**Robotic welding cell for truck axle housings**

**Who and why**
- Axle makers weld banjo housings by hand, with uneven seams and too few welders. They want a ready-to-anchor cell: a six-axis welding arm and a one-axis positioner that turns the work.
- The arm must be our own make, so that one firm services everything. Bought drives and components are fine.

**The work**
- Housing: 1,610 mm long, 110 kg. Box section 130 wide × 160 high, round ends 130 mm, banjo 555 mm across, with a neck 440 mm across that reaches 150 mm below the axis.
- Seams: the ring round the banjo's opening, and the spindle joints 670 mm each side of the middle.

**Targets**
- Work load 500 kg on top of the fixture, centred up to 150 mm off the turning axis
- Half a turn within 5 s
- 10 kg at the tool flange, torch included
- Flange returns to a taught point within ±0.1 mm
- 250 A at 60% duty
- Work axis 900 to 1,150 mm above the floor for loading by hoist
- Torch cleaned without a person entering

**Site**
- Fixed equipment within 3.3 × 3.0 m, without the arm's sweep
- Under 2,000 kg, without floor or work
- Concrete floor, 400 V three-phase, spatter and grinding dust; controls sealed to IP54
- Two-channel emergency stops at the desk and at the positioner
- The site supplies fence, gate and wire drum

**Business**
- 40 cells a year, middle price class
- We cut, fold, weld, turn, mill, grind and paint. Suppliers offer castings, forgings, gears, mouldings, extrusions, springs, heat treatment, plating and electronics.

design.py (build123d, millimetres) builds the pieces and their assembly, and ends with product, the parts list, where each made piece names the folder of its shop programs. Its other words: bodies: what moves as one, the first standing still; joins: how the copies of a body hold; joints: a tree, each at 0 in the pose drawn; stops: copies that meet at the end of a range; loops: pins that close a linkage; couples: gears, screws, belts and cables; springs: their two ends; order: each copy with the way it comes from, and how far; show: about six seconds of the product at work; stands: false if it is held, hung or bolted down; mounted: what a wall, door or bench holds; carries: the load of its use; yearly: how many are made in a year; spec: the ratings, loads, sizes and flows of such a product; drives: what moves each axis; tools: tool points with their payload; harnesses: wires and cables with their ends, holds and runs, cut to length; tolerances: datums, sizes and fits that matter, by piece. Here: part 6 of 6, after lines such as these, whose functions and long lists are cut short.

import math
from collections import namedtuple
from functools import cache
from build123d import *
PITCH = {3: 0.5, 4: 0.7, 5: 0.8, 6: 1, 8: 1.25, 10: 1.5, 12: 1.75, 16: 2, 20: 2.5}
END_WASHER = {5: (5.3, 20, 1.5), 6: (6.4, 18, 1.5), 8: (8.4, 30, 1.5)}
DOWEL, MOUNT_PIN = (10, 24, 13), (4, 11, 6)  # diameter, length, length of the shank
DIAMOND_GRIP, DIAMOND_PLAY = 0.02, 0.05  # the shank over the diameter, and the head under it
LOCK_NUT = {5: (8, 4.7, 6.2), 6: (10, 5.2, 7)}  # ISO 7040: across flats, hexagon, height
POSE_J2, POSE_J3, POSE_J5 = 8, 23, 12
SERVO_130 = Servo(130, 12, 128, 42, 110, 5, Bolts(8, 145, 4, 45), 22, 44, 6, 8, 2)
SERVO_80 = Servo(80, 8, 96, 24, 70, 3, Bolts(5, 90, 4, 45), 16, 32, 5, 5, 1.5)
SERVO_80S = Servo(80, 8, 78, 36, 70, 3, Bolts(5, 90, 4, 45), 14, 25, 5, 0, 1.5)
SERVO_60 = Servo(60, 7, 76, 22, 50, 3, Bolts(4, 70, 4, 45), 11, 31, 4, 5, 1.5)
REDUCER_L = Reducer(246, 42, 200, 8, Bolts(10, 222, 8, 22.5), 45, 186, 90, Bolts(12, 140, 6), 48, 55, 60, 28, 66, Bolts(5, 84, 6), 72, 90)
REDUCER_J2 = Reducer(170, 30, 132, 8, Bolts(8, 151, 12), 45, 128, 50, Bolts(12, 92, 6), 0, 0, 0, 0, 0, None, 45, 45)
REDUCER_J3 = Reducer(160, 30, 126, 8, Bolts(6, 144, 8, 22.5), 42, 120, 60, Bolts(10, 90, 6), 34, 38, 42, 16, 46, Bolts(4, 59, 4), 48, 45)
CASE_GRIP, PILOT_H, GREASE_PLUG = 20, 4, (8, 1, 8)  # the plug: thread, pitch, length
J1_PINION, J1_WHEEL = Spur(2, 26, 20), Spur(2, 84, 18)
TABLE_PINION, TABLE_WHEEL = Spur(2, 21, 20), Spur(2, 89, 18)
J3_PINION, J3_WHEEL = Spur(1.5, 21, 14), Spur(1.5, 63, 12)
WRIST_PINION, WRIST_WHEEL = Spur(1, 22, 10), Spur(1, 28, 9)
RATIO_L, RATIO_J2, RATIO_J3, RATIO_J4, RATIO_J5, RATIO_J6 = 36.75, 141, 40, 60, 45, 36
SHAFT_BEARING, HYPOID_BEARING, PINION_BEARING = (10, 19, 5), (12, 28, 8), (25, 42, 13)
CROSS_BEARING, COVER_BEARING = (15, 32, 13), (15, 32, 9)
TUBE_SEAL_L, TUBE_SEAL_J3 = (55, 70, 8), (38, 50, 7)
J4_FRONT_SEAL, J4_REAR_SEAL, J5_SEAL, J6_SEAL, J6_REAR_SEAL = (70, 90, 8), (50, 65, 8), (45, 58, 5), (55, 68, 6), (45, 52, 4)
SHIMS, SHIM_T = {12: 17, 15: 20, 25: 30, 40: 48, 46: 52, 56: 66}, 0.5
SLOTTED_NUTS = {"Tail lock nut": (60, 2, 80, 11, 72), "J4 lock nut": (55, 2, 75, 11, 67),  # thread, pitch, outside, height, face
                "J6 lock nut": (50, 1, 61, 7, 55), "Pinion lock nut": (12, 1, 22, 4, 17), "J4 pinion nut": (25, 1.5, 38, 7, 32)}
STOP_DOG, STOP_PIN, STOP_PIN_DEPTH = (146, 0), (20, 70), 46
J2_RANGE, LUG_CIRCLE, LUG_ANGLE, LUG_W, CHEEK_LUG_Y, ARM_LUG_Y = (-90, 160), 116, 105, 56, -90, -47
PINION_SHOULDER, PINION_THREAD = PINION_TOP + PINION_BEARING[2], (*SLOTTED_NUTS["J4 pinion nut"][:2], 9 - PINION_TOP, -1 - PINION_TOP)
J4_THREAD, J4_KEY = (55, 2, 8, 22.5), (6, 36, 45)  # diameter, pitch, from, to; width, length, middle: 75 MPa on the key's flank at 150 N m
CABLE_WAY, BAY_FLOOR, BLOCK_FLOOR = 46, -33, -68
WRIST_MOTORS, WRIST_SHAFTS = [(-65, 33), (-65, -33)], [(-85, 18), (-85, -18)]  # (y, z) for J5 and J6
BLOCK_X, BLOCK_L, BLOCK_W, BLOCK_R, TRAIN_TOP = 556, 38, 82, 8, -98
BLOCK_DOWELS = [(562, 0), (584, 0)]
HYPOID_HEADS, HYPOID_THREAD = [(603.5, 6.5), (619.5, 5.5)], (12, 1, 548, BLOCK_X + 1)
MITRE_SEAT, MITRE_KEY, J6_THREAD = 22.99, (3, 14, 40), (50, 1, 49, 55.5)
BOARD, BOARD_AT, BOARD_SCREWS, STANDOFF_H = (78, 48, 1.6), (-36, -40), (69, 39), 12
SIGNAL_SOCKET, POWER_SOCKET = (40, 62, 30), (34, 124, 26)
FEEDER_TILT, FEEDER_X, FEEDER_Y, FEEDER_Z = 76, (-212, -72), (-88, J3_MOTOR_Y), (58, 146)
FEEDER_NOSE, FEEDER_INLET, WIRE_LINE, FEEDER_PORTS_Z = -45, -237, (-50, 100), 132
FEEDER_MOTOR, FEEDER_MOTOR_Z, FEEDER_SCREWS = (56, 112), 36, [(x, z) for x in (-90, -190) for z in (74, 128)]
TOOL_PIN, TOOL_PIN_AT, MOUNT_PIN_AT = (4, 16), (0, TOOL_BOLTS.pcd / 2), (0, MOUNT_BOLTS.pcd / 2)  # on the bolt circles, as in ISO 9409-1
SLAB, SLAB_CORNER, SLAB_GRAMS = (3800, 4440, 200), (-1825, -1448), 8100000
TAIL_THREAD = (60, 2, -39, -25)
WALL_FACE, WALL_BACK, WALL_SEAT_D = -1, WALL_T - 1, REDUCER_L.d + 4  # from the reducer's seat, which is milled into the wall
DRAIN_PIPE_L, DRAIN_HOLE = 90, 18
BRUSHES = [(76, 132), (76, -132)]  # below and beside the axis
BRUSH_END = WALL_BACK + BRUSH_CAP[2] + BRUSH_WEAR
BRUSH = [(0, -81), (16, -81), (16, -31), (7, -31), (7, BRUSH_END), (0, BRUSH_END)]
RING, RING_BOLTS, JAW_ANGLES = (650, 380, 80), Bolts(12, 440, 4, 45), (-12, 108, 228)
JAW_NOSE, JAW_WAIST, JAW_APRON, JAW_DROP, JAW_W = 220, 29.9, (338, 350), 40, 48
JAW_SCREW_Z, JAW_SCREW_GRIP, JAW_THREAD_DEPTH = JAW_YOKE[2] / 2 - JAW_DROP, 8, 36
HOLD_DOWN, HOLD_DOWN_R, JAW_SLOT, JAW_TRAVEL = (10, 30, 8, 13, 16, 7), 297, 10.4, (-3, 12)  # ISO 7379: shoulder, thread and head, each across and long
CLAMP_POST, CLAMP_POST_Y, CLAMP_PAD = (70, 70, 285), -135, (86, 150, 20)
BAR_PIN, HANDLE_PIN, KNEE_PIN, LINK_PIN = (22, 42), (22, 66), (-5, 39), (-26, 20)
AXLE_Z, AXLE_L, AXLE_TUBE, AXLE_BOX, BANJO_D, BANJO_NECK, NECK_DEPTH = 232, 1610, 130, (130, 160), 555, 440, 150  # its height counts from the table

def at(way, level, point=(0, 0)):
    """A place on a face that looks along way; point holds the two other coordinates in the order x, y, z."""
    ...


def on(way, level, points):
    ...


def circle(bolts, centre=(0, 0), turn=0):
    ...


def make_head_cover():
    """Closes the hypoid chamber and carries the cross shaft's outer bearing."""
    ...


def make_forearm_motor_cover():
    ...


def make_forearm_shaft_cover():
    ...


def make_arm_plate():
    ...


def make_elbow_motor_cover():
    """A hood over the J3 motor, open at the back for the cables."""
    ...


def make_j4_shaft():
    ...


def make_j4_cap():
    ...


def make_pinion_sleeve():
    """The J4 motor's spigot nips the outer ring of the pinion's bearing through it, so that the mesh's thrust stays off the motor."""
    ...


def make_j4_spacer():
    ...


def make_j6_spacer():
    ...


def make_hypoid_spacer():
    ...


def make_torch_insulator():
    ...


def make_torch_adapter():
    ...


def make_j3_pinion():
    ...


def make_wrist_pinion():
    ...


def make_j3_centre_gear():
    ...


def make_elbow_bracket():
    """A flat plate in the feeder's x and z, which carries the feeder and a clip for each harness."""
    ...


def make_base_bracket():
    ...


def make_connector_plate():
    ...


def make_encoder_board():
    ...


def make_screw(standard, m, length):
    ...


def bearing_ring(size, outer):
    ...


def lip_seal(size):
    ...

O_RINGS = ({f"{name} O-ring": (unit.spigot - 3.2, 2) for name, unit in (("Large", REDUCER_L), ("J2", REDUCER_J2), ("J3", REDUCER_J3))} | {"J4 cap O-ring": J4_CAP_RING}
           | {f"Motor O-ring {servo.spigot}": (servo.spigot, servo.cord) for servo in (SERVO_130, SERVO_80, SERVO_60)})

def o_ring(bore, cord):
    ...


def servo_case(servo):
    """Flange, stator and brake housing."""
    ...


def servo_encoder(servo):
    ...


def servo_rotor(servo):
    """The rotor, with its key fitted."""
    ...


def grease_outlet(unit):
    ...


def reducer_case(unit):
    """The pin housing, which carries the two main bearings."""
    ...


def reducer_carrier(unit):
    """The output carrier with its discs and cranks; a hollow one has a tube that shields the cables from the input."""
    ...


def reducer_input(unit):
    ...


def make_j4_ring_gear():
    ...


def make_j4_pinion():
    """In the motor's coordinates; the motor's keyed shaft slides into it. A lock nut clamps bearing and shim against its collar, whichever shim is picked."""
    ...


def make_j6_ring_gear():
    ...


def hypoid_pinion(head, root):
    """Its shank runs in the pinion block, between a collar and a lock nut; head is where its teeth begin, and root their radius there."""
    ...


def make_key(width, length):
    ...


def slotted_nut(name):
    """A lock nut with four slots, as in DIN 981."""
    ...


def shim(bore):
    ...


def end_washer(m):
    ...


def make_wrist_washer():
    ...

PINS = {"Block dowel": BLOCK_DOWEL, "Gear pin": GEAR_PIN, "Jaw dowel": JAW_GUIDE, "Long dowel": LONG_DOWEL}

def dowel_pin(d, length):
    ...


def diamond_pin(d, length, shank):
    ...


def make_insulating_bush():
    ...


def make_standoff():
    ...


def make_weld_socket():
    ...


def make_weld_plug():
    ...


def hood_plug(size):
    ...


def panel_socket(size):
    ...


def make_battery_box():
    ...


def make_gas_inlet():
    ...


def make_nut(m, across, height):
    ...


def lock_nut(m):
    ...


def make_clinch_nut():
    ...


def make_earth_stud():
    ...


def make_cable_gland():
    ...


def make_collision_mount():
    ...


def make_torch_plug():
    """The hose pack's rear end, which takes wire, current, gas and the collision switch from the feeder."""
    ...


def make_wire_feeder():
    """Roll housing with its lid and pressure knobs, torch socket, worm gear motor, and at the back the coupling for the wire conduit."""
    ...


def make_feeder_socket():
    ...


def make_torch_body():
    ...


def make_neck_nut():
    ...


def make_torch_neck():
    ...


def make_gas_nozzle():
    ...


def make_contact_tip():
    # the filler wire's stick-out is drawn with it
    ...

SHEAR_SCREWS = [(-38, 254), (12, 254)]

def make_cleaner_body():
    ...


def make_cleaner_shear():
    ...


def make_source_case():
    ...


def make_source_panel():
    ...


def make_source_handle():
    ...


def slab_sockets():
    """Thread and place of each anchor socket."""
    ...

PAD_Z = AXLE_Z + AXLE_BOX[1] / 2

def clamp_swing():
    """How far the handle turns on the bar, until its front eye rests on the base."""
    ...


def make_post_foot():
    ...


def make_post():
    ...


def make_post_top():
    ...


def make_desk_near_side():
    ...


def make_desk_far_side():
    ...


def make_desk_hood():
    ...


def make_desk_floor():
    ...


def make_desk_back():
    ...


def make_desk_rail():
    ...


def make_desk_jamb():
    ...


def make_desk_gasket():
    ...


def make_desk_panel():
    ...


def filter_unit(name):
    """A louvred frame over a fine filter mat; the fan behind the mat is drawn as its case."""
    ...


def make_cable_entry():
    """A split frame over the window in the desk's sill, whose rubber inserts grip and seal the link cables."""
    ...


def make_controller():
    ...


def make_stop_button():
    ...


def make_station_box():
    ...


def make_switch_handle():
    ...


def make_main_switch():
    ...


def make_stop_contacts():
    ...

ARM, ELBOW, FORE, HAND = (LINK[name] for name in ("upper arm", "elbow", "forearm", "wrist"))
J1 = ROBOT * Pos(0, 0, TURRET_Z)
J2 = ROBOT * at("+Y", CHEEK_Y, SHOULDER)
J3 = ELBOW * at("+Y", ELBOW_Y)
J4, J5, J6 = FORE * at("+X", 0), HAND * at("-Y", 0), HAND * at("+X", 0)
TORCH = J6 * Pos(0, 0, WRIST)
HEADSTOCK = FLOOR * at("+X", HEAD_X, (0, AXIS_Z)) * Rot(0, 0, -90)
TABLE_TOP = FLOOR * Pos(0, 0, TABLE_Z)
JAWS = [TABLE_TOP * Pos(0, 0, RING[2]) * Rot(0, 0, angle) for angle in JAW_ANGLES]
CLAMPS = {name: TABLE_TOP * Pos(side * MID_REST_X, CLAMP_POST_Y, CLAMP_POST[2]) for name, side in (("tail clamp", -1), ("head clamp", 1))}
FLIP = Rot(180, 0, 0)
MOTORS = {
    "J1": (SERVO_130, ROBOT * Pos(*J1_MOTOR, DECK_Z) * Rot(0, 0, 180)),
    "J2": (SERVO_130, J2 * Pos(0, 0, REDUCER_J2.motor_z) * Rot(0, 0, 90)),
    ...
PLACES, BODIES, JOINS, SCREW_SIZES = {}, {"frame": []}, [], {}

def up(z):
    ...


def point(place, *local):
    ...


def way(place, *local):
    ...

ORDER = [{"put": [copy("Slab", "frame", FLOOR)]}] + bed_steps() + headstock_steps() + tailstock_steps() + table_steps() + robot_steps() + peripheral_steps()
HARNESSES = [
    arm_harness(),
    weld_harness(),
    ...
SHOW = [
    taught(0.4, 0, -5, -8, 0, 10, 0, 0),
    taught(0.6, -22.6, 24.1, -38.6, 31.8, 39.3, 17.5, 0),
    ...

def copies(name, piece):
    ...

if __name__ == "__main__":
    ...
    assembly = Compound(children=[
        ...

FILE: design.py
        *copies("Wrist pinion", make_wrist_pinion()),  # Wrist pinion
        *copies("End washer M5", end_washer(5)),  # End washer M5
        *copies("Wrist washer", make_wrist_washer()),  # Wrist washer
        PLACES["J5 hypoid pinion"][0] * hypoid_pinion(*HYPOID_HEADS[0]),  # J5 hypoid pinion-1
        PLACES["J6 hypoid pinion"][0] * hypoid_pinion(*HYPOID_HEADS[1]),  # J6 hypoid pinion-1
        PLACES["J6 ring gear"][0] * make_j6_ring_gear(),  # J6 ring gear-1
        PLACES["Head cover"][0] * make_head_cover(),  # Head cover-1
        PLACES["J4 shaft"][0] * make_j4_shaft(),  # J4 shaft-1
        PLACES["Key 6x36"][0] * make_key(*J4_KEY[:2]),  # Key 6x36-1
        PLACES["J4 spacer"][0] * make_j4_spacer(),  # J4 spacer-1
        PLACES["J6 spacer"][0] * make_j6_spacer(),  # J6 spacer-1
        *copies("Hypoid spacer", make_hypoid_spacer()),  # Hypoid spacer
        PLACES["J6 lock nut"][0] * slotted_nut("J6 lock nut"),  # J6 lock nut-1
        *copies("Pinion lock nut", slotted_nut("Pinion lock nut")),  # Pinion lock nut
        *copies("Hypoid bearing outer ring", bearing_ring(HYPOID_BEARING, outer=True)),  # Hypoid bearing outer ring
        *copies("Hypoid bearing inner ring", bearing_ring(HYPOID_BEARING, outer=False)),  # Hypoid bearing inner ring
        *copies("Cover bearing outer ring", bearing_ring(COVER_BEARING, outer=True)),  # Cover bearing outer ring
        *copies("Cover bearing inner ring", bearing_ring(COVER_BEARING, outer=False)),  # Cover bearing inner ring

        *copies("Shim 12", shim(12)),  # Shim 12
        *copies("Shim 15", shim(15)),  # Shim 15
        *copies("Shim 25", shim(25)),  # Shim 25
        *copies("Shim 40", shim(40)),  # Shim 40
        *copies("Shim 46", shim(46)),  # Shim 46
        *copies("Shim 56", shim(56)),  # Shim 56
        PLACES["Tool pin"][0] * dowel_pin(*TOOL_PIN),  # Tool pin-1
        PLACES["Mount pin"][0] * diamond_pin(*MOUNT_PIN),  # Mount pin-1
        PLACES["J4 ring gear"][0] * make_j4_ring_gear(),  # J4 ring gear-1
        PLACES["J4 lock nut"][0] * slotted_nut("J4 lock nut"),  # J4 lock nut-1
        PLACES["J4 cap"][0] * make_j4_cap(),  # J4 cap-1
        PLACES["J4 rear seal"][0] * lip_seal(J4_REAR_SEAL),  # J4 rear seal-1
        PLACES["J4 cap O-ring"][0] * o_ring(*O_RINGS["J4 cap O-ring"]),  # J4 cap O-ring-1
        PLACES["J4 hypoid pinion"][0] * make_j4_pinion(),  # J4 hypoid pinion-1
        PLACES["Pinion bearing outer ring"][0] * bearing_ring(PINION_BEARING, outer=True),  # Pinion bearing outer ring-1
        PLACES["Pinion bearing inner ring"][0] * bearing_ring(PINION_BEARING, outer=False),  # Pinion bearing inner ring-1
        PLACES["J4 pinion nut"][0] * slotted_nut("J4 pinion nut"),  # J4 pinion nut-1
        PLACES["Pinion sleeve"][0] * make_pinion_sleeve(),  # Pinion sleeve-1
        PLACES["J4 motor"][0] * servo_case(SERVO_80S),  # J4 motor-1
        PLACES["J4 encoder"][0] * servo_encoder(SERVO_80S),  # J4 encoder-1
        PLACES["J4 rotor"][0] * servo_rotor(SERVO_80S),  # J4 rotor-1
        *copies("Motor O-ring 50", o_ring(*O_RINGS["Motor O-ring 50"])),  # Motor O-ring 50
        PLACES["J3 tube seal"][0] * lip_seal(TUBE_SEAL_J3),  # J3 tube seal-1
        PLACES["J3 reducer case"][0] * reducer_case(REDUCER_J3),  # J3 reducer case-1
        PLACES["J3 reducer carrier"][0] * reducer_carrier(REDUCER_J3),  # J3 reducer carrier-1
        PLACES["J3 reducer input"][0] * reducer_input(REDUCER_J3),  # J3 reducer input-1
        PLACES["J3 O-ring"][0] * o_ring(*O_RINGS["J3 O-ring"]),  # J3 O-ring-1
        PLACES["J3 centre gear"][0] * make_j3_centre_gear(),  # J3 centre gear-1
        PLACES["J3 motor"][0] * servo_case(SERVO_80),  # J3 motor-1
        PLACES["J3 encoder"][0] * servo_encoder(SERVO_80),  # J3 encoder-1
        PLACES["J3 rotor"][0] * servo_rotor(SERVO_80),  # J3 rotor-1
        *copies("Motor O-ring 70", o_ring(*O_RINGS["Motor O-ring 70"])),  # Motor O-ring 70
        PLACES["J3 pinion"][0] * make_j3_pinion(),  # J3 pinion-1
        PLACES["Elbow bracket"][0] * make_elbow_bracket(),  # Elbow bracket-1
        PLACES["Torch plug"][0] * make_torch_plug(),  # Torch plug-1
        PLACES["Wire feeder"][0] * make_wire_feeder(),  # Wire feeder-1
        PLACES["Feeder socket"][0] * make_feeder_socket(),  # Feeder socket-1
        PLACES["Feeder socket nut"][0] * make_nut(16, 19, 3),  # Feeder socket nut-1
        PLACES["Arm plate"][0] * make_arm_plate(),  # Arm plate-1
        PLACES["Connector plate"][0] * make_connector_plate(),  # Connector plate-1
        *copies("Standoff", make_standoff()),  # Standoff
        PLACES["Encoder board"][0] * make_encoder_board(),  # Encoder board-1
        PLACES["Base bracket"][0] * make_base_bracket(),  # Base bracket-1
        *copies("Lock nut M5", lock_nut(5)),  # Lock nut M5
        PLACES["Signal socket"][0] * panel_socket(SIGNAL_SOCKET),  # Signal socket-1
        PLACES["Power socket"][0] * panel_socket(POWER_SOCKET),  # Power socket-1
        PLACES["Battery box"][0] * make_battery_box(),  # Battery box-1
        PLACES["Weld socket"][0] * make_weld_socket(),  # Weld socket-1
        *copies("Gland nut", make_nut(20, 26, 6)),  # Gland nut
        PLACES["Gas inlet"][0] * make_gas_inlet(),  # Gas inlet-1
        PLACES["Gas inlet nut"][0] * make_nut(8, 13, 4),  # Gas inlet nut-1
        PLACES["Torch insulator"][0] * make_torch_insulator(),  # Torch insulator-1
        PLACES["Torch adapter"][0] * make_torch_adapter(),  # Torch adapter-1
        *copies("Insulating bush", make_insulating_bush()),  # Insulating bush
        PLACES["Collision mount"][0] * make_collision_mount(),  # Collision mount-1
        PLACES["Torch body"][0] * make_torch_body(),  # Torch body-1
        PLACES["Neck nut"][0] * make_neck_nut(),  # Neck nut-1
        PLACES["Torch neck"][0] * make_torch_neck(),  # Torch neck-1
        PLACES["Gas nozzle"][0] * make_gas_nozzle(),  # Gas nozzle-1
        PLACES["Contact tip"][0] * make_contact_tip(),  # Contact tip-1
        PLACES["Forearm shaft cover"][0] * make_forearm_shaft_cover(),  # Forearm shaft cover-1
        PLACES["Forearm motor cover"][0] * make_forearm_motor_cover(),  # Forearm motor cover-1
        PLACES["Elbow motor cover"][0] * make_elbow_motor_cover(),  # Elbow motor cover-1
        PLACES["Power plug"][0] * hood_plug(POWER_SOCKET),  # Power plug-1
        PLACES["Signal plug"][0] * hood_plug(SIGNAL_SOCKET),  # Signal plug-1
        PLACES["Weld plug"][0] * make_weld_plug(),  # Weld plug-1
        PLACES["Post foot"][0] * make_post_foot(),  # Post foot-1
        PLACES["Post"][0] * make_post(),  # Post-1
        PLACES["Post top"][0] * make_post_top(),  # Post top-1
        PLACES["Cleaner body"][0] * make_cleaner_body(),  # Cleaner body-1
        PLACES["Cleaner shear"][0] * make_cleaner_shear(),  # Cleaner shear-1
        PLACES["Source case"][0] * make_source_case(),  # Source case-1
        PLACES["Source panel"][0] * make_source_panel(),  # Source panel-1
        PLACES["Source handle"][0] * make_source_handle(),  # Source handle-1
        PLACES["Desk floor"][0] * make_desk_floor(),  # Desk floor-1
        PLACES["Desk near side"][0] * make_desk_near_side(),  # Desk near side-1
        PLACES["Desk far side"][0] * make_desk_far_side(),  # Desk far side-1
        *copies("Desk rail", make_desk_rail()),  # Desk rail
        PLACES["Desk back"][0] * make_desk_back(),  # Desk back-1
        PLACES["Desk hood"][0] * make_desk_hood(),  # Desk hood-1
        *copies("Clinch nut", make_clinch_nut()),  # Clinch nut
        PLACES["Cable gland"][0] * make_cable_gland(),  # Cable gland-1
        PLACES["Earth stud"][0] * make_earth_stud(),  # Earth stud-1
        PLACES["Stop button"][0] * make_stop_button(),  # Stop button-1
        PLACES["Stop contacts"][0] * make_stop_contacts(),  # Stop contacts-1
        PLACES["Station box"][0] * make_station_box(),  # Station box-1
        PLACES["Station button"][0] * make_stop_button(),  # Station button-1
        PLACES["Switch handle"][0] * make_switch_handle(),  # Switch handle-1
        PLACES["Main switch"][0] * make_main_switch(),  # Main switch-1
        PLACES["Controller"][0] * make_controller(),  # Controller-1
        PLACES["Cable entry"][0] * make_cable_entry(),  # Cable entry-1
        PLACES["Desk panel"][0] * make_desk_panel(),  # Desk panel-1
        *copies("Desk jamb", make_desk_jamb()),  # Desk jamb
        PLACES["Desk gasket"][0] * make_desk_gasket(),  # Desk gasket-1
        PLACES["Filter fan"][0] * filter_unit("Filter fan"),  # Filter fan-1
        PLACES["Outlet filter"][0] * filter_unit("Outlet filter"),  # Outlet filter-1
        *copies("Countersunk screw M3x8", make_screw("ISO10642", 3, 8)),  # Countersunk screw M3x8
        *copies("Countersunk screw M5x16", make_screw("ISO10642", 5, 16)),  # Countersunk screw M5x16
        *copies("Hex bolt M12x40", make_screw("ISO4017", 12, 40)),  # Hex bolt M12x40
        *copies("Hex bolt M12x50", make_screw("ISO4017", 12, 50)),  # Hex bolt M12x50
        *copies("Hex bolt M12x80", make_screw("ISO4017", 12, 80)),  # Hex bolt M12x80
        *copies("Hex bolt M16x40", make_screw("ISO4017", 16, 40)),  # Hex bolt M16x40
        *copies("Hex bolt M20x70", make_screw("ISO4017", 20, 70)),  # Hex bolt M20x70
        *copies("Cap screw M3x6", make_screw("ISO4762", 3, 6)),  # Cap screw M3x6
        *copies("Cap screw M4x8", make_screw("ISO4762", 4, 8)),  # Cap screw M4x8
        *copies("Cap screw M4x10", make_screw("ISO4762", 4, 10)),  # Cap screw M4x10
        *copies("Cap screw M4x12", make_screw("ISO4762", 4, 12)),  # Cap screw M4x12
        *copies("Cap screw M4x14", make_screw("ISO4762", 4, 14)),  # Cap screw M4x14
        *copies("Cap screw M4x16", make_screw("ISO4762", 4, 16)),  # Cap screw M4x16
        *copies("Cap screw M4x25", make_screw("ISO4762", 4, 25)),  # Cap screw M4x25
        *copies("Cap screw M5x10", make_screw("ISO4762", 5, 10)),  # Cap screw M5x10
        *copies("Cap screw M5x16", make_screw("ISO4762", 5, 16)),  # Cap screw M5x16
        *copies("Cap screw M5x20", make_screw("ISO4762", 5, 20)),  # Cap screw M5x20
        *copies("Cap screw M5x25", make_screw("ISO4762", 5, 25)),  # Cap screw M5x25
        *copies("Cap screw M5x40", make_screw("ISO4762", 5, 40)),  # Cap screw M5x40
        *copies("Cap screw M5x75", make_screw("ISO4762", 5, 75)),  # Cap screw M5x75
        *copies("Cap screw M6x12", make_screw("ISO4762", 6, 12)),  # Cap screw M6x12
        *copies("Cap screw M6x16", make_screw("ISO4762", 6, 16)),  # Cap screw M6x16
        *copies("Cap screw M6x25", make_screw("ISO4762", 6, 25)),  # Cap screw M6x25
        *copies("Cap screw M6x30", make_screw("ISO4762", 6, 30)),  # Cap screw M6x30
        *copies("Cap screw M8x12", make_screw("ISO4762", 8, 12)),  # Cap screw M8x12
        *copies("Cap screw M8x16", make_screw("ISO4762", 8, 16)),  # Cap screw M8x16
        *copies("Cap screw M8x20", make_screw("ISO4762", 8, 20)),  # Cap screw M8x20
        *copies("Cap screw M8x25", make_screw("ISO4762", 8, 25)),  # Cap screw M8x25
        *copies("Cap screw M8x35", make_screw("ISO4762", 8, 35)),  # Cap screw M8x35
        *copies("Cap screw M8x40", make_screw("ISO4762", 8, 40)),  # Cap screw M8x40
        *copies("Cap screw M8x70", make_screw("ISO4762", 8, 70)),  # Cap screw M8x70
        *copies("Cap screw M10x35", make_screw("ISO4762", 10, 35)),  # Cap screw M10x35
        *copies("Cap screw M10x40", make_screw("ISO4762", 10, 40)),  # Cap screw M10x40
        *copies("Cap screw M10x45", make_screw("ISO4762", 10, 45)),  # Cap screw M10x45
        *copies("Cap screw M12x30", make_screw("ISO4762", 12, 30)),  # Cap screw M12x30
        *copies("Cap screw M12x40", make_screw("ISO4762", 12, 40)),  # Cap screw M12x40
        *copies("Cap screw M12x45", make_screw("ISO4762", 12, 45)),  # Cap screw M12x45
        *copies("Cap screw M12x50", make_screw("ISO4762", 12, 50)),  # Cap screw M12x50
        *copies("Cap screw M12x60", make_screw("ISO4762", 12, 60)),  # Cap screw M12x60
        *copies("Cap screw M12x80", make_screw("ISO4762", 12, 80)),  # Cap screw M12x80
        *copies("Cap screw M16x40", make_screw("ISO4762", 16, 40)),  # Cap screw M16x40
        *copies("Button screw M4x10", make_screw("ISO7380", 4, 10)),  # Button screw M4x10
        *copies("Button screw M5x10", make_screw("ISO7380", 5, 10)),  # Button screw M5x10
        *copies("Button screw M5x20", make_screw("ISO7380", 5, 20)),  # Button screw M5x20
        *copies("Button screw M6x12", make_screw("ISO7380", 6, 12)),  # Button screw M6x12
        *copies("Button screw M6x14", make_screw("ISO7380", 6, 14)),  # Button screw M6x14
        *copies("Button screw M6x16", make_screw("ISO7380", 6, 16)),  # Button screw M6x16
        *copies("Button screw M8x16", make_screw("ISO7380", 8, 16)),  # Button screw M8x16
    ])


# ================================================================ product
YELLOW, GREEN, BLUE_GREY, ORANGE, TEAL, GREY = "#c4bc12 paint", "#86ad86 paint", "#7fa6a8 paint", "#a5501a paint", "#0f9a9a paint", "#7c7e94 paint"
DARK, BRIGHT_GREEN, MID_GREEN = "#4a4a4e paint", "#12901c paint", "#3f9448 paint"
S235, C45, CASE_STEEL, SHEET = "mild steel S235", "steel C45", "case-hardening steel 16MnCr5", "steel DC01"
A356, A6061, A5052 = "aluminium A356", "aluminium 6061-T6", "aluminium 5052-H32"
MADE = [
    ("cast iron", DARK, "Base"),
    (A356, YELLOW, "Turret, Upper arm, Elbow housing, Forearm, Wrist body"),
    (A6061, YELLOW, "Head cover, J4 cap"),
    (A5052, YELLOW, "Forearm motor cover, Forearm shaft cover, Arm plate, Elbow bracket"),
    (A6061, "aluminium", "Gear plate, Pinion block, Gear case, Torch adapter"),
    (A6061, "#55565c paint", "J6 housing"),
    (C45, "steel", "J4 shaft, J5 hub, Tool flange, Drive shaft, Coupling, Tail spindle, Head spacer, Pinion sleeve, J4 spacer, J6 spacer, Hypoid spacer"),
    (C45, "steel", "J2 clamp ring, J3 clamp ring"),
    ("alloy steel 42CrMo4", "steel", "Cross shaft"),
    (CASE_STEEL, "steel", "J1 pinion, J1 centre gear, J3 pinion, J3 centre gear, Table pinion, Table centre gear, Wrist pinion, Wrist wheel"),
    (S235, "steel", "J5 retainer, Head chock, Tail chock, Table chock, Rest chock"),
    (S235, YELLOW, "Turret bracket, Post, Post foot"),
    (S235, "#85888a paint", "Connector plate, Base bracket, Zero pointer"),
    ("phenolic laminate", "#8a8c90 plastic", "Torch insulator, Brush holder, Brush cap"),
    ("FR4", "green", "Encoder board"),
    ("copper", "copper", "Slip plate"),
    ("spring steel", "steel", "Brush spring, Jaw spring"),
    ("structural steel S355", DARK, "Stop plate"),
    ("rubber NBR", "black rubber", "J1 buffer"),
    ("TPU", "black rubber", "J2 buffer"),
    ("foam", "black rubber", "Desk gasket"),
    (S235, BLUE_GREY, "Bed rail, Bed cross member, Rail cap, Short deck, Long deck, Tail seat, Head seat, Foot, Foot gusset, Table rail, Table cross member, Table pad"),
    (S235, BLUE_GREY, "Table rail cap, Side hatch, Side hatch frame, Slope hatch, Roof hatch, Roof hatch frame, Vented door"),
    (S235, "#62625e paint", "Floor pad, Jack plate, Packer pad, Packer"),
    (S235, GREEN, "Tail foot, Tail column, Tail lid, Tail gusset, Tail housing, Tail cap"),
    (S235, GREEN, "Head foot, Head wall, Head near side, Head far side, Head back, Head roof, Head slope, Lifting lug"),
    (SHEET, YELLOW, "Guard, Elbow motor cover"),
    (S235, "#a9a9b0 paint", "Tail faceplate, Head faceplate, Centre disc, Centre plug"),
    (S235, MID_GREEN, "Drop plate, Ledge, Post top"),
    (S235, "#a09a70 paint", "Table top"),
    (S235, ORANGE, "Centre ring, End rest, Mid rest, Clamp post, Clamp pad"),
    (C45, BRIGHT_GREEN, "Jaw block, Jaw yoke"),
    (S235, TEAL, "Pedestal foot, Pedestal column, Pedestal top, Pedestal gusset"),
    (SHEET, GREY, "Desk floor, Desk near side, Desk far side, Desk back, Desk hood, Desk panel, Desk jamb"),
    (S235, GREY, "Desk rail"),
]
PIECES = {name: {"folder": name.lower().replace(" ", "_"), "material": material, "finish": finish} for material, finish, names in MADE for name in names.split(", ")}


def female(places, m, depth, pitch=None):
    return [{"male": False, "d": m, "pitch": pitch or PITCH[m], "from": point(place), "to": point(place, 0, 0, -depth)} for place in places]


def male(d, pitch, z0, z1):
    return [{"male": True, "d": d, "pitch": pitch, "from": [0, 0, z0], "to": [0, 0, z1]}]


def plug_thread(place):
    thread, pitch, length = GREASE_PLUG
    return female([place], thread, length + 3, pitch)


def buy(sold_as, *parts, material="steel"):
    """The pieces of one bought unit: (name, finish, grams) or (name, finish, grams, threads)."""
    for name, finish, grams, *threads in parts:
        PIECES[name] = {"bought": sold_as, "material": material, "finish": finish, "grams": grams} | ({"threads": threads[0]} if threads else {})


def buy_servo(name, servo, rating, finish, cap_finish, grams):
    end = [female([at("-Z", -servo.shaft_l)], servo.end_screw, 2.5 * servo.end_screw)] if servo.end_screw else []
    buy(f"AC servo motor 200 V {rating}, {servo.side} flange, with shaft seal, 24 V spring brake and absolute encoder",
        (f"{name} motor", finish, 0.72 * grams), (f"{name} encoder", cap_finish, 0.06 * grams), (f"{name} rotor", "steel", 0.22 * grams, *end))


def buy_reducer(name, size, sold_as, finish, grams):
    feed = (f"{name} reducer input", "steel", 0.08 * grams, female(on("+Z", size.gear_z, circle(size.gear_bolts)), size.gear_bolts.m, size.gear_z - 7.5)) if size.bore else ("J2 input gear", "steel", 260)
    buy(sold_as, (f"{name} reducer case", finish, 0.42 * grams, plug_thread(grease_outlet(size))), feed,
        (f"{name} reducer carrier", finish, 0.5 * grams, female(on("-Z", -size.length, circle(size.out_bolts)), size.out_bolts.m, 22)))


def buy_bearing(name, sold_as, grams):
    buy(sold_as, (f"{name} outer ring", "ground steel", 0.6 * grams), (f"{name} inner ring", "ground steel", 0.4 * grams), material="bearing steel")


buy_servo("Main", SERVO_130, "1.5 kW 4.8 N m", YELLOW, YELLOW, 7400)
buy_servo("Table", SERVO_130, "2 kW 9.5 N m", "black paint", "#c0281e plastic", 8200)
buy_servo("J3", SERVO_80, "0.75 kW 2.4 N m", "black paint", "#c0281e plastic", 3100)
buy_servo("J4", SERVO_80S, "0.4 kW 1.27 N m", "#55565c paint", "#3a3a40 plastic", 1700)
buy_servo("Wrist", SERVO_60, "0.2 kW 0.64 N m", "black paint", "#c0281e plastic", 1250)
buy_reducer("Large", REDUCER_L, "hollow cycloidal reducer 36.75 to 1, 980 N m, with main bearings, output seal and grease outlet", "#26262a paint", 15500)
buy_reducer("J2", REDUCER_J2, "cycloidal reducer 141 to 1, 550 N m, with main bearings, output seal, grease outlet and input gear", "#54546a paint", 6800)
buy_reducer("J3", REDUCER_J3, "hollow cycloidal reducer 40 to 1, 245 N m, with main bearings, output seal and grease outlet", "#26262a paint", 5600)
buy_bearing("J4 bearing", "angular contact bearing 71812, 60 x 78 x 10, 25 degrees, 13 kN static", 103)
buy_bearing("J5 bearing", "crossed roller bearing 40 x 65 x 10, split outer ring, 10.6 kN", 160)
buy_bearing("J6 bearing", "angular contact bearing 71810, 50 x 65 x 7, 25 degrees, 7.3 kN static", 50)
buy_bearing("Tail bearing", "sealed spherical roller bearing BS2-2212, 60 x 110 x 34", 1300)
buy_bearing("Pinion bearing", "double-row angular contact bearing 3905, 25 x 42 x 13, 9 kN static", 65)
buy_bearing("Cross bearing", "sealed double-row angular contact bearing 3002, 15 x 32 x 13, 5.4 kN static", 42)
buy_bearing("Hypoid bearing", "angular contact bearing 7001, 12 x 28 x 8, 30 degrees, 2.9 kN static", 22)
PIECES |= {f"{name} bearing {ring} ring": {"bought": f"BEARING {number}"} for name, number in (("Shaft", 6800), ("Cover", 6002)) for ring in ("outer", "inner")}
PIECES |= {piece: {"bought": f"{standard} M{m}x{length}"} for piece, (standard, m, length) in SCREW_SIZES.items()}
PIECES |= {name: {"bought": "ISO2338 {}x{}".format(*size)} for name, size in PINS.items()} | {name: {"bought": "ORING {:g}x{:g}".format(*size)} for name, size in O_RINGS.items()}
PIECES |= {f"Lock nut M{m}": {"bought": f"ISO7040 M{m}"} for m in LOCK_NUT} | {"Gas inlet nut": {"bought": "ISO4035 M8"}, "Thin nut M16": {"bought": "ISO4035 M16"}}
PIECES |= {"Standoff": {"bought": f"STANDOFF M3x{STANDOFF_H}"}, "Clinch nut": {"bought": "CLINCH M5"}, "Earth stud": {"bought": "STUD M6x16"}}
for name, thread in (("J4 shaft", J4_THREAD), ("Tool flange", J6_THREAD), ("Tail spindle", TAIL_THREAD)):
    PIECES[name]["threads"] = male(*thread)
buy("hypoid reducer set 60 to 1, lapped ring gear and pinion", ("J4 ring gear", "steel", 1190), ("J4 hypoid pinion", "steel", 165, male(*PINION_THREAD)))
buy("hypoid reducer set 45 to 1, lapped ring gear and pinion", ("J5 ring gear", "steel", 200), ("J5 hypoid pinion", "steel", 70, male(*HYPOID_THREAD)))
buy("hypoid reducer set 36 to 1, lapped ring gear and pinion", ("J6 ring gear", "steel", 205), ("J6 hypoid pinion", "steel", 82, male(*HYPOID_THREAD)))
buy("mitre gear pair, module 2, 36 teeth, hardened and lapped", ("Cross mitre gear", "steel", 220), ("Flange mitre gear", "steel", 200))
for seal, size in (("Large tube", TUBE_SEAL_L), ("J3 tube", TUBE_SEAL_J3), ("J4 front", J4_FRONT_SEAL), ("J4 rear", J4_REAR_SEAL), ("J5", J5_SEAL), ("J6", J6_SEAL)):
    buy("shaft seal {} x {} x {}".format(*size), (f"{seal} seal", "black rubber", size[1] // 4), material="rubber NBR")
buy("thin-section shaft seal {} x {} x {}".format(*J6_REAR_SEAL), ("J6 rear seal", "black rubber", 4), material="rubber NBR")
for m, size in END_WASHER.items():
    buy(f"large washer M{m} x {size[1]}", (f"End washer M{m}", "zinc steel", m - 3))
buy("large washer ISO 7093 M5, 15 x 1", ("Wrist washer", "zinc steel", 1.2))
buy("slotted spring pin ISO 8752 3 x 16, heavy duty, 6.32 kN", ("Cross pin", "blackened steel", 0.5), material="spring steel")
buy("slotted spring pin ISO 8752 4 x 10, heavy duty, 11.24 kN", ("Mitre pin", "blackened steel", 0.6), material="spring steel")
buy("insulating shoulder bush for M4", ("Insulating bush", "#8a6a3a plastic", 0.4), material="PPS-GF40")
buy("parallel key DIN 6885 A 3 x 3 x 14", ("Key 3x14", "steel", 1))
buy("parallel key DIN 6885 A 5 x 5 x 45", ("Key 5x45", "steel", 9))
buy("parallel key DIN 6885 A 6 x 6 x 36", ("Key 6x36", "steel", 10))
buy("hardened dowel pin ISO 8734, {} x {}".format(*STOP_PIN), ("Stop pin", "ground steel", 171))
for name, (d, length, _), grams in (("Dowel", DOWEL, 13), ("Mount pin", MOUNT_PIN, 0.9)):
    buy(f"hardened diamond locating pin {d} p6 x {length}, head {d - DIAMOND_PLAY:g}", (name, "ground steel", grams))
buy("insulating zirconia dowel 4 x 16", ("Tool pin", "white", 1.2), material="ceramic")
for (name, (thread, pitch, outside, height, _)), grams in zip(SLOTTED_NUTS.items(), (175, 160, 45, 7, 25)):
    buy(f"self-locking slotted nut M{thread} x {pitch}, {outside} across", (name, "steel", grams, female([up(height)], thread, height, pitch)))
for bore, outside in SHIMS.items():
    buy(f"ground shim washer {bore} x {outside}, picked from 0.3 to 0.7 in steps of 0.02", (f"Shim {bore}", "ground steel", round(0.003 * (outside**2 - bore**2), 1)))
buy("grease nipple DIN 71412 A, M6", ("Grease nipple", "zinc steel", 3, male(6, 1, 0, -5)))
PLUG_END = male(*GREASE_PLUG[:2], 0, -GREASE_PLUG[2])
buy("taper screw plug DIN 906, M8 x 1", ("Grease plug", "blackened steel", 2.5, PLUG_END))
buy(f"hexagon lubrication extension M8 x 1, {DRAIN_PIPE_L} long", ("Drain pipe", "zinc steel", 62, PLUG_END + plug_thread(up(DRAIN_PIPE_L))))
buy("lifting eye bolt DIN 580, M16", ("Eye bolt", "zinc steel", 280, male(16, 2, 0, -27)))
for name in [name for name in PLACES if name.startswith("P-clip")]:
    buy(f"rubber-lined {name}", (name, "zinc steel", 16))
buy("clamping cable gland M20 for 6 to 12 mm cable", ("Cable gland", "black plastic", 12, male(20, 1.5, 0, -9)), material="PA6")
buy("gland lock nut M20 x 1.5", ("Gland nut", "black plastic", 3, female([up(6)], 20, 6, 1.5)), material="PA6")
buy("tubular cable lug 70 mm2, M8", ("Cable lug", "tin", 38), material="copper")
buy("copper-graphite earthing brush 32 mm, 200 A, with a tapped copper stem", ("Brush", "copper", 310, female([up(BRUSH_END)], 8, 16)), material="copper graphite")
buy("shoulder screw 10 x 30, M8, ISO 7379, 12.9", ("Shoulder screw", "blackened steel", 33, male(HOLD_DOWN[2], PITCH[HOLD_DOWN[2]], 0, -HOLD_DOWN[3])))
buy("horizontal toggle clamp with U-bar, flanged base and M10 spindle, 3.4 kN holding force", ("Clamp base", "zinc steel", 300), ("Clamp bar", "zinc steel", 150), ("Clamp link", "zinc steel", 45),
    ("Clamp handle", "zinc steel", 240), ("Clamp spindle", "zinc steel", 55, male(10, PITCH[10], PAD_Z + CLAMP_PAD[2] - CLAMP_POST[2], PAD_Z + CLAMP_PAD[2] - CLAMP_POST[2] - 16)))
buy("heavy-duty panel socket, 16 signal contacts", ("Signal socket", "#b4b6bc paint", 110), material="aluminium")
buy("heavy-duty panel socket, 36 contacts and earth, 16 A 400 V", ("Power socket", "#77741c paint", 210), material="aluminium")
buy("battery box with four 1.5 V cells and leads", ("Battery box", "black plastic", 190), material="ABS")
buy("heavy-duty hood plug, 16 signal contacts", ("Signal plug", "#b4b6bc paint", 90), material="aluminium")
buy("heavy-duty hood plug, 36 contacts and earth, 16 A 400 V", ("Power plug", "#77741c paint", 190), material="aluminium")
buy("insulated welding current socket 400 A with four terminals, M20", ("Weld socket", "#b01420 plastic", 70, male(20, 1.5, 0, -11)), material="brass")
buy("insulated angled welding current plug 400 A", ("Weld plug", "#b01420 plastic", 120), material="brass")
buy("split cable entry frame IP54 with eleven clamping inserts", ("Cable entry", "black plastic", 330), material="PA6")
buy("filter fan unit IP54, 204 square, 24 V 19 W, 105 m3 an hour, with fine filter mat and gasket", ("Filter fan", "#7c7e94 plastic", 1000), material="ABS")
buy("outlet filter IP54, 204 square, with fine filter mat and gasket", ("Outlet filter", "#7c7e94 plastic", 400), material="ABS")
buy("bulkhead gas coupling M8 for 6 mm hose", ("Gas inlet", "copper", 45, male(8, 1.25, 0, -10)), material="brass")
buy("flange socket M23, 6 contacts", ("Motor socket", "nickel", 70), material="brass")
buy("flange socket M12, 8 contacts", ("Encoder socket", "nickel", 30), material="brass")
buy("insulated welding current socket 500 A", ("Return socket", "black plastic", 160), material="brass")
buy("robot MIG torch 350 A with collision mount and 22 degree neck", ("Collision mount", "black paint", 1150), ("Torch body", "#66708c paint", 750), ("Neck nut", "#566678 paint", 380),
    ("Torch neck", "stainless steel", 330), ("Gas nozzle", "#5a6e76 paint", 110), ("Contact tip", "copper", 20), material="aluminium")
buy("central plug of a torch hose pack, M16 x 1.5", ("Torch plug", "black plastic", 60, male(16, 1.5, -2, -20)), material="brass")
buy("four-roll robot wire feeder for hollow arms, 42 V 80 W with encoder, 1.2 mm wire to 18 m/min, insulated housing",
    ("Wire feeder", "#3a3a40 plastic", 4000, female(on("+Y", FEEDER_Y[1], FEEDER_SCREWS), 6, 12) + female([at("+X", FEEDER_NOSE, WIRE_LINE)], 16, 20, 1.5)), material="aluminium")
buy("bulkhead socket M12, 8 contacts, M16 x 1.5", ("Feeder socket", "nickel", 20, male(16, 1.5, 0, -12)), material="brass")
buy("gland lock nut M16 x 1.5", ("Feeder socket nut", "nickel", 3, female([up(3)], 16, 3, 1.5)), material="brass")
buy("torch cleaning station 24 V, 6 bar, with reamer and sprayer", ("Cleaner body", "#55a060 paint", 11500, female(on("+X", 122, SHEAR_SCREWS), 6, 14)))
buy("wire shear for a torch cleaning station", ("Cleaner shear", "#16868c paint", 2500))
buy("MIG/MAG inverter power source 400 V, 350 A, with breaker, fan, gas valve and feeder drive", ("Source case", "#8c0c0c paint", 58000), ("Source panel", GREY, 1500), ("Source handle", "#6a6a6e plastic", 500))
buy("robot controller chassis 400 V: breaker, supply, fans, seven servo amplifiers, processor and two-channel stop unit", ("Controller", "zinc steel", 32000))
buy("emergency stop 22 mm, twist release, 2 NC", ("Stop button", "#c0281e plastic", 35), ("Stop contacts", "black plastic", 30), material="PA6")
buy("boxed mushroom stop button, twist release, 2 NC, with an M12 socket", ("Station box", "#e0c010 plastic", 140), ("Station button", "#c0281e plastic", 35), material="PC")
buy("lockable main switch 400 V 25 A, three poles and an earth terminal, 22 mm", ("Switch handle", "#c0281e plastic", 50), ("Main switch", "black plastic", 150), material="PA6")
# the slab is the piece of shop floor that the cell is anchored to: the site's builder pours it, and the cell's maker doesn't supply it
buy("the site's concrete floor, poured in place, with anchor sockets", ("Slab", "#5a5a58 paint", SLAB_GRAMS, [t for m, spot in slab_sockets() for t in female([spot], m, 60)]), material="concrete")
buy("truck axle housing, the workpiece", ("Axle housing", "#6660b4 paint", 110000))
PIECES["Axle housing"]["prop"] = True


def hinge(name, parent, child, axis, travel=None, pose=0):
    joint = {"name": name, "type": "hinge", "on": parent, "moves": child, "at": point(axis), "axis": way(axis)}
    return joint | ({"range": [end - pose for end in travel]} if travel else {})


def clamp_hinges(name, clamp):
    bar, link, handle = (clamp * at("-X", 0, pin) for pin in (BAR_PIN, LINK_PIN, HANDLE_PIN))
    return [hinge(f"{name} bar", "table", f"{name} bar", bar), hinge(f"{name} link", "table", f"{name} link", link), hinge(name, f"{name} bar", f"{name} handle", handle, (0, clamp_swing()))]


def couple(follows, drive, ratio, follower, driver, bought=False):
    return {"follows": follows, "drive": drive, "ratio": ratio, "between": [follower, driver]} | ({"unit": True} if bought else {})


def drive(joint, name, k, rated, peak, speed):
    return {"joint": joint, "by": [f"{name} motor-{k}", f"{name} rotor-{k}"], "rated": rated, "peak": peak, "speed": speed, "brake": True}


MOTOR_BODIES = {"J1": "turret", "J2": "turret", "J3": "elbow", "J4": "elbow", "J5": "forearm", "J6": "forearm", "table": "frame"}
WRIST_SPUR = WRIST_WHEEL.teeth / WRIST_PINION.teeth
ANCHORED = ("Pedestal foot", "Floor pad", "Packer pad", "Post foot", "Desk floor")
CELL_GRAMS = 1680000  # an estimate: the arm's 130 kg, and about 1,550 kg of positioner, stands and peripherals

product = {
    "name": "Robotic welding cell with positioner",
    "yearly": 40,
    "pieces": PIECES,
    "bodies": BODIES,
    # seals, round dowels and self-clinching parts are drawn at their holes' sizes and bring their own grip; "glue" is retaining compound
    "joins": JOINS,
    # the pinion block stands on two round dowels, so their holes are placed closely in both pieces
    "tolerances": {piece: {"features": [{"at": [x, BLOCK_FLOOR + inward, z], "size": "H7", "position": 0.02} for x, z in BLOCK_DOWELS]}
                   for piece, inward in (("Forearm", 3), ("Pinion block", -3))},

    "joints": [
        hinge("J1", "frame", "turret", J1, (-170, 170)),
        hinge("J2", "turret", "upper arm", J2, J2_RANGE, POSE_J2),
        # J3's 445 degrees count from the horizontal, and are reached only with J2's help: the controller limits both together,
        # so that the forearm clears upper arm and turret
        hinge("J3", "upper arm", "elbow", J3, (-265, 180), POSE_J3),
        hinge("J4", "elbow", "forearm", J4 * up(117), (-190, 190)),
        hinge("J5", "forearm", "wrist", J5 * up(62) * FLIP, (-140, 140), POSE_J5),
        hinge("J6", "wrist", "flange", J6 * up(80), (-270, 270)),
        hinge("table", "frame", "table", HEADSTOCK, (-360, 360)),
        hinge("J1 input", "turret", "J1 input", J1),
        hinge("J3 input", "elbow", "J3 input", J3),
        hinge("table input", "frame", "table input", HEADSTOCK),
        hinge("cross shaft", "wrist", "cross shaft", J5 * up(55)),
        *[hinge(f"{joint} shaft", "forearm", f"{joint} shaft", FORE * at("+X", BLOCK_X, centre)) for joint, centre in zip(("J5", "J6"), WRIST_SHAFTS)],
        *[hinge(f"{joint} rotor", body, f"{joint} rotor", MOTORS[joint][1]) for joint, body in MOTOR_BODIES.items()],
        *[joint for name, clamp in CLAMPS.items() for joint in clamp_hinges(name, clamp)],
    ],
    "loops": [{"between": [f"{name} handle", f"{name} link"], "at": point(clamp, 0, *KNEE_PIN), "axis": [1, 0, 0]} for name, clamp in CLAMPS.items()],
    "stops": [{"joint": name, "at": angle, "between": [f"Clamp handle-{k}", f"Clamp base-{k}"]} for k, name in enumerate(CLAMPS, 1) for angle in (0, clamp_swing())],
    "couples": [
        couple("J1 input", "J1", RATIO_L, "Large reducer input-2", "Large reducer case-2", True),
        couple("J1 rotor", "J1 input", -J1_WHEEL.teeth / J1_PINION.teeth, "J1 pinion-1", "J1 centre gear-1"),
        couple("J2 rotor", "J2", RATIO_J2, "J2 input gear-1", "J2 reducer carrier-1", True),
        couple("J3 input", "J3", RATIO_J3, "J3 reducer input-1", "J3 reducer case-1", True),
        couple("J3 rotor", "J3 input", -J3_WHEEL.teeth / J3_PINION.teeth, "J3 pinion-1", "J3 centre gear-1"),
        # the three hypoid sets are bought as lapped pairs and set in mesh by their shims; the pinions are drawn at their root cones
        couple("J4 rotor", "J4", RATIO_J4, "J4 hypoid pinion-1", "J4 ring gear-1", True),
        couple("J5 shaft", "J5", RATIO_J5, "J5 hypoid pinion-1", "J5 ring gear-1", True),
        couple("J5 rotor", "J5 shaft", WRIST_SPUR, "Wrist pinion-1", "Wrist wheel-1"),
        couple("cross shaft", "J6", -1, "Cross mitre gear-1", "Flange mitre gear-1"),
        # the J6 ring gear lies on the J5 axis, so this shaft also turns 36 times for each turn of J5
        couple("J6 shaft", "cross shaft", RATIO_J6, "J6 hypoid pinion-1", "J6 ring gear-1", True),
        couple("J6 rotor", "J6 shaft", WRIST_SPUR, "Wrist pinion-2", "Wrist wheel-2"),
        couple("table input", "table", -RATIO_L, "Large reducer input-1", "Large reducer carrier-1", True),
        couple("table rotor", "table input", -TABLE_WHEEL.teeth / TABLE_PINION.teeth, "Table pinion-1", "Table centre gear-1"),
    ],
    # motor torque x ratio x 0.8 (cycloidal) or 0.7 (hypoid), and no more than the reducer bears
    "drives": [
        drive("J1", "Main", 1, 450, 1350, 210),
        drive("J2", "Main", 2, 540, 1375, 190),
        drive("J3", "J3", 1, 230, 600, 210),
        drive("J4", "J4", 1, 53, 150, 400),
        drive("J5", "Wrist", 1, 25, 75, 400),
        drive("J6", "Wrist", 2, 19, 55, 600) | {"with": "J5"},
        drive("table", "Table", 1, 980, 2450, 50),
    ],
    # the torch is part of the arm's 10 kg; the cell works inside the site's interlocked fence
    "tools": [{"on": "Tool flange-1", "at": point(TORCH), "payload_kg": 10}, {"on": "Centre ring-1", "at": point(TABLE_TOP, 0, 0, AXLE_Z), "payload_kg": 500}],
    "springs": [{"copy": f"Brush spring-{k}", "from": ["frame", point(HEADSTOCK, *spot, BRUSH[2][1])], "to": ["frame", point(HEADSTOCK, *spot, WALL_BACK)]}
                for k, spot in enumerate(BRUSHES, 1)]
    + [{"copy": f"Jaw spring-{k}", "from": ["table", point(jaw, RING[0] / 2, 0, JAW_SCREW_Z)], "to": ["table", point(jaw, JAW_APRON[0], 0, JAW_SCREW_Z)]} for k, jaw in enumerate(JAWS, 1)],
    "harnesses": HARNESSES,
    "order": ORDER,
    "show": SHOW,
    "carries": [{"on": ["Centre ring-1", "End rest-1", "End rest-2"], "newtons": 4900}],
    "stands": False,
    "mounted": [f"{piece}-{k}" for piece in ANCHORED for k in range(1, len(PLACES[piece]) + 1)],
    # the floor is no part of the cell's own mass, and is added only because it is drawn with it
    "spec": {"grams": CELL_GRAMS + SLAB_GRAMS, "volts": 400},
}
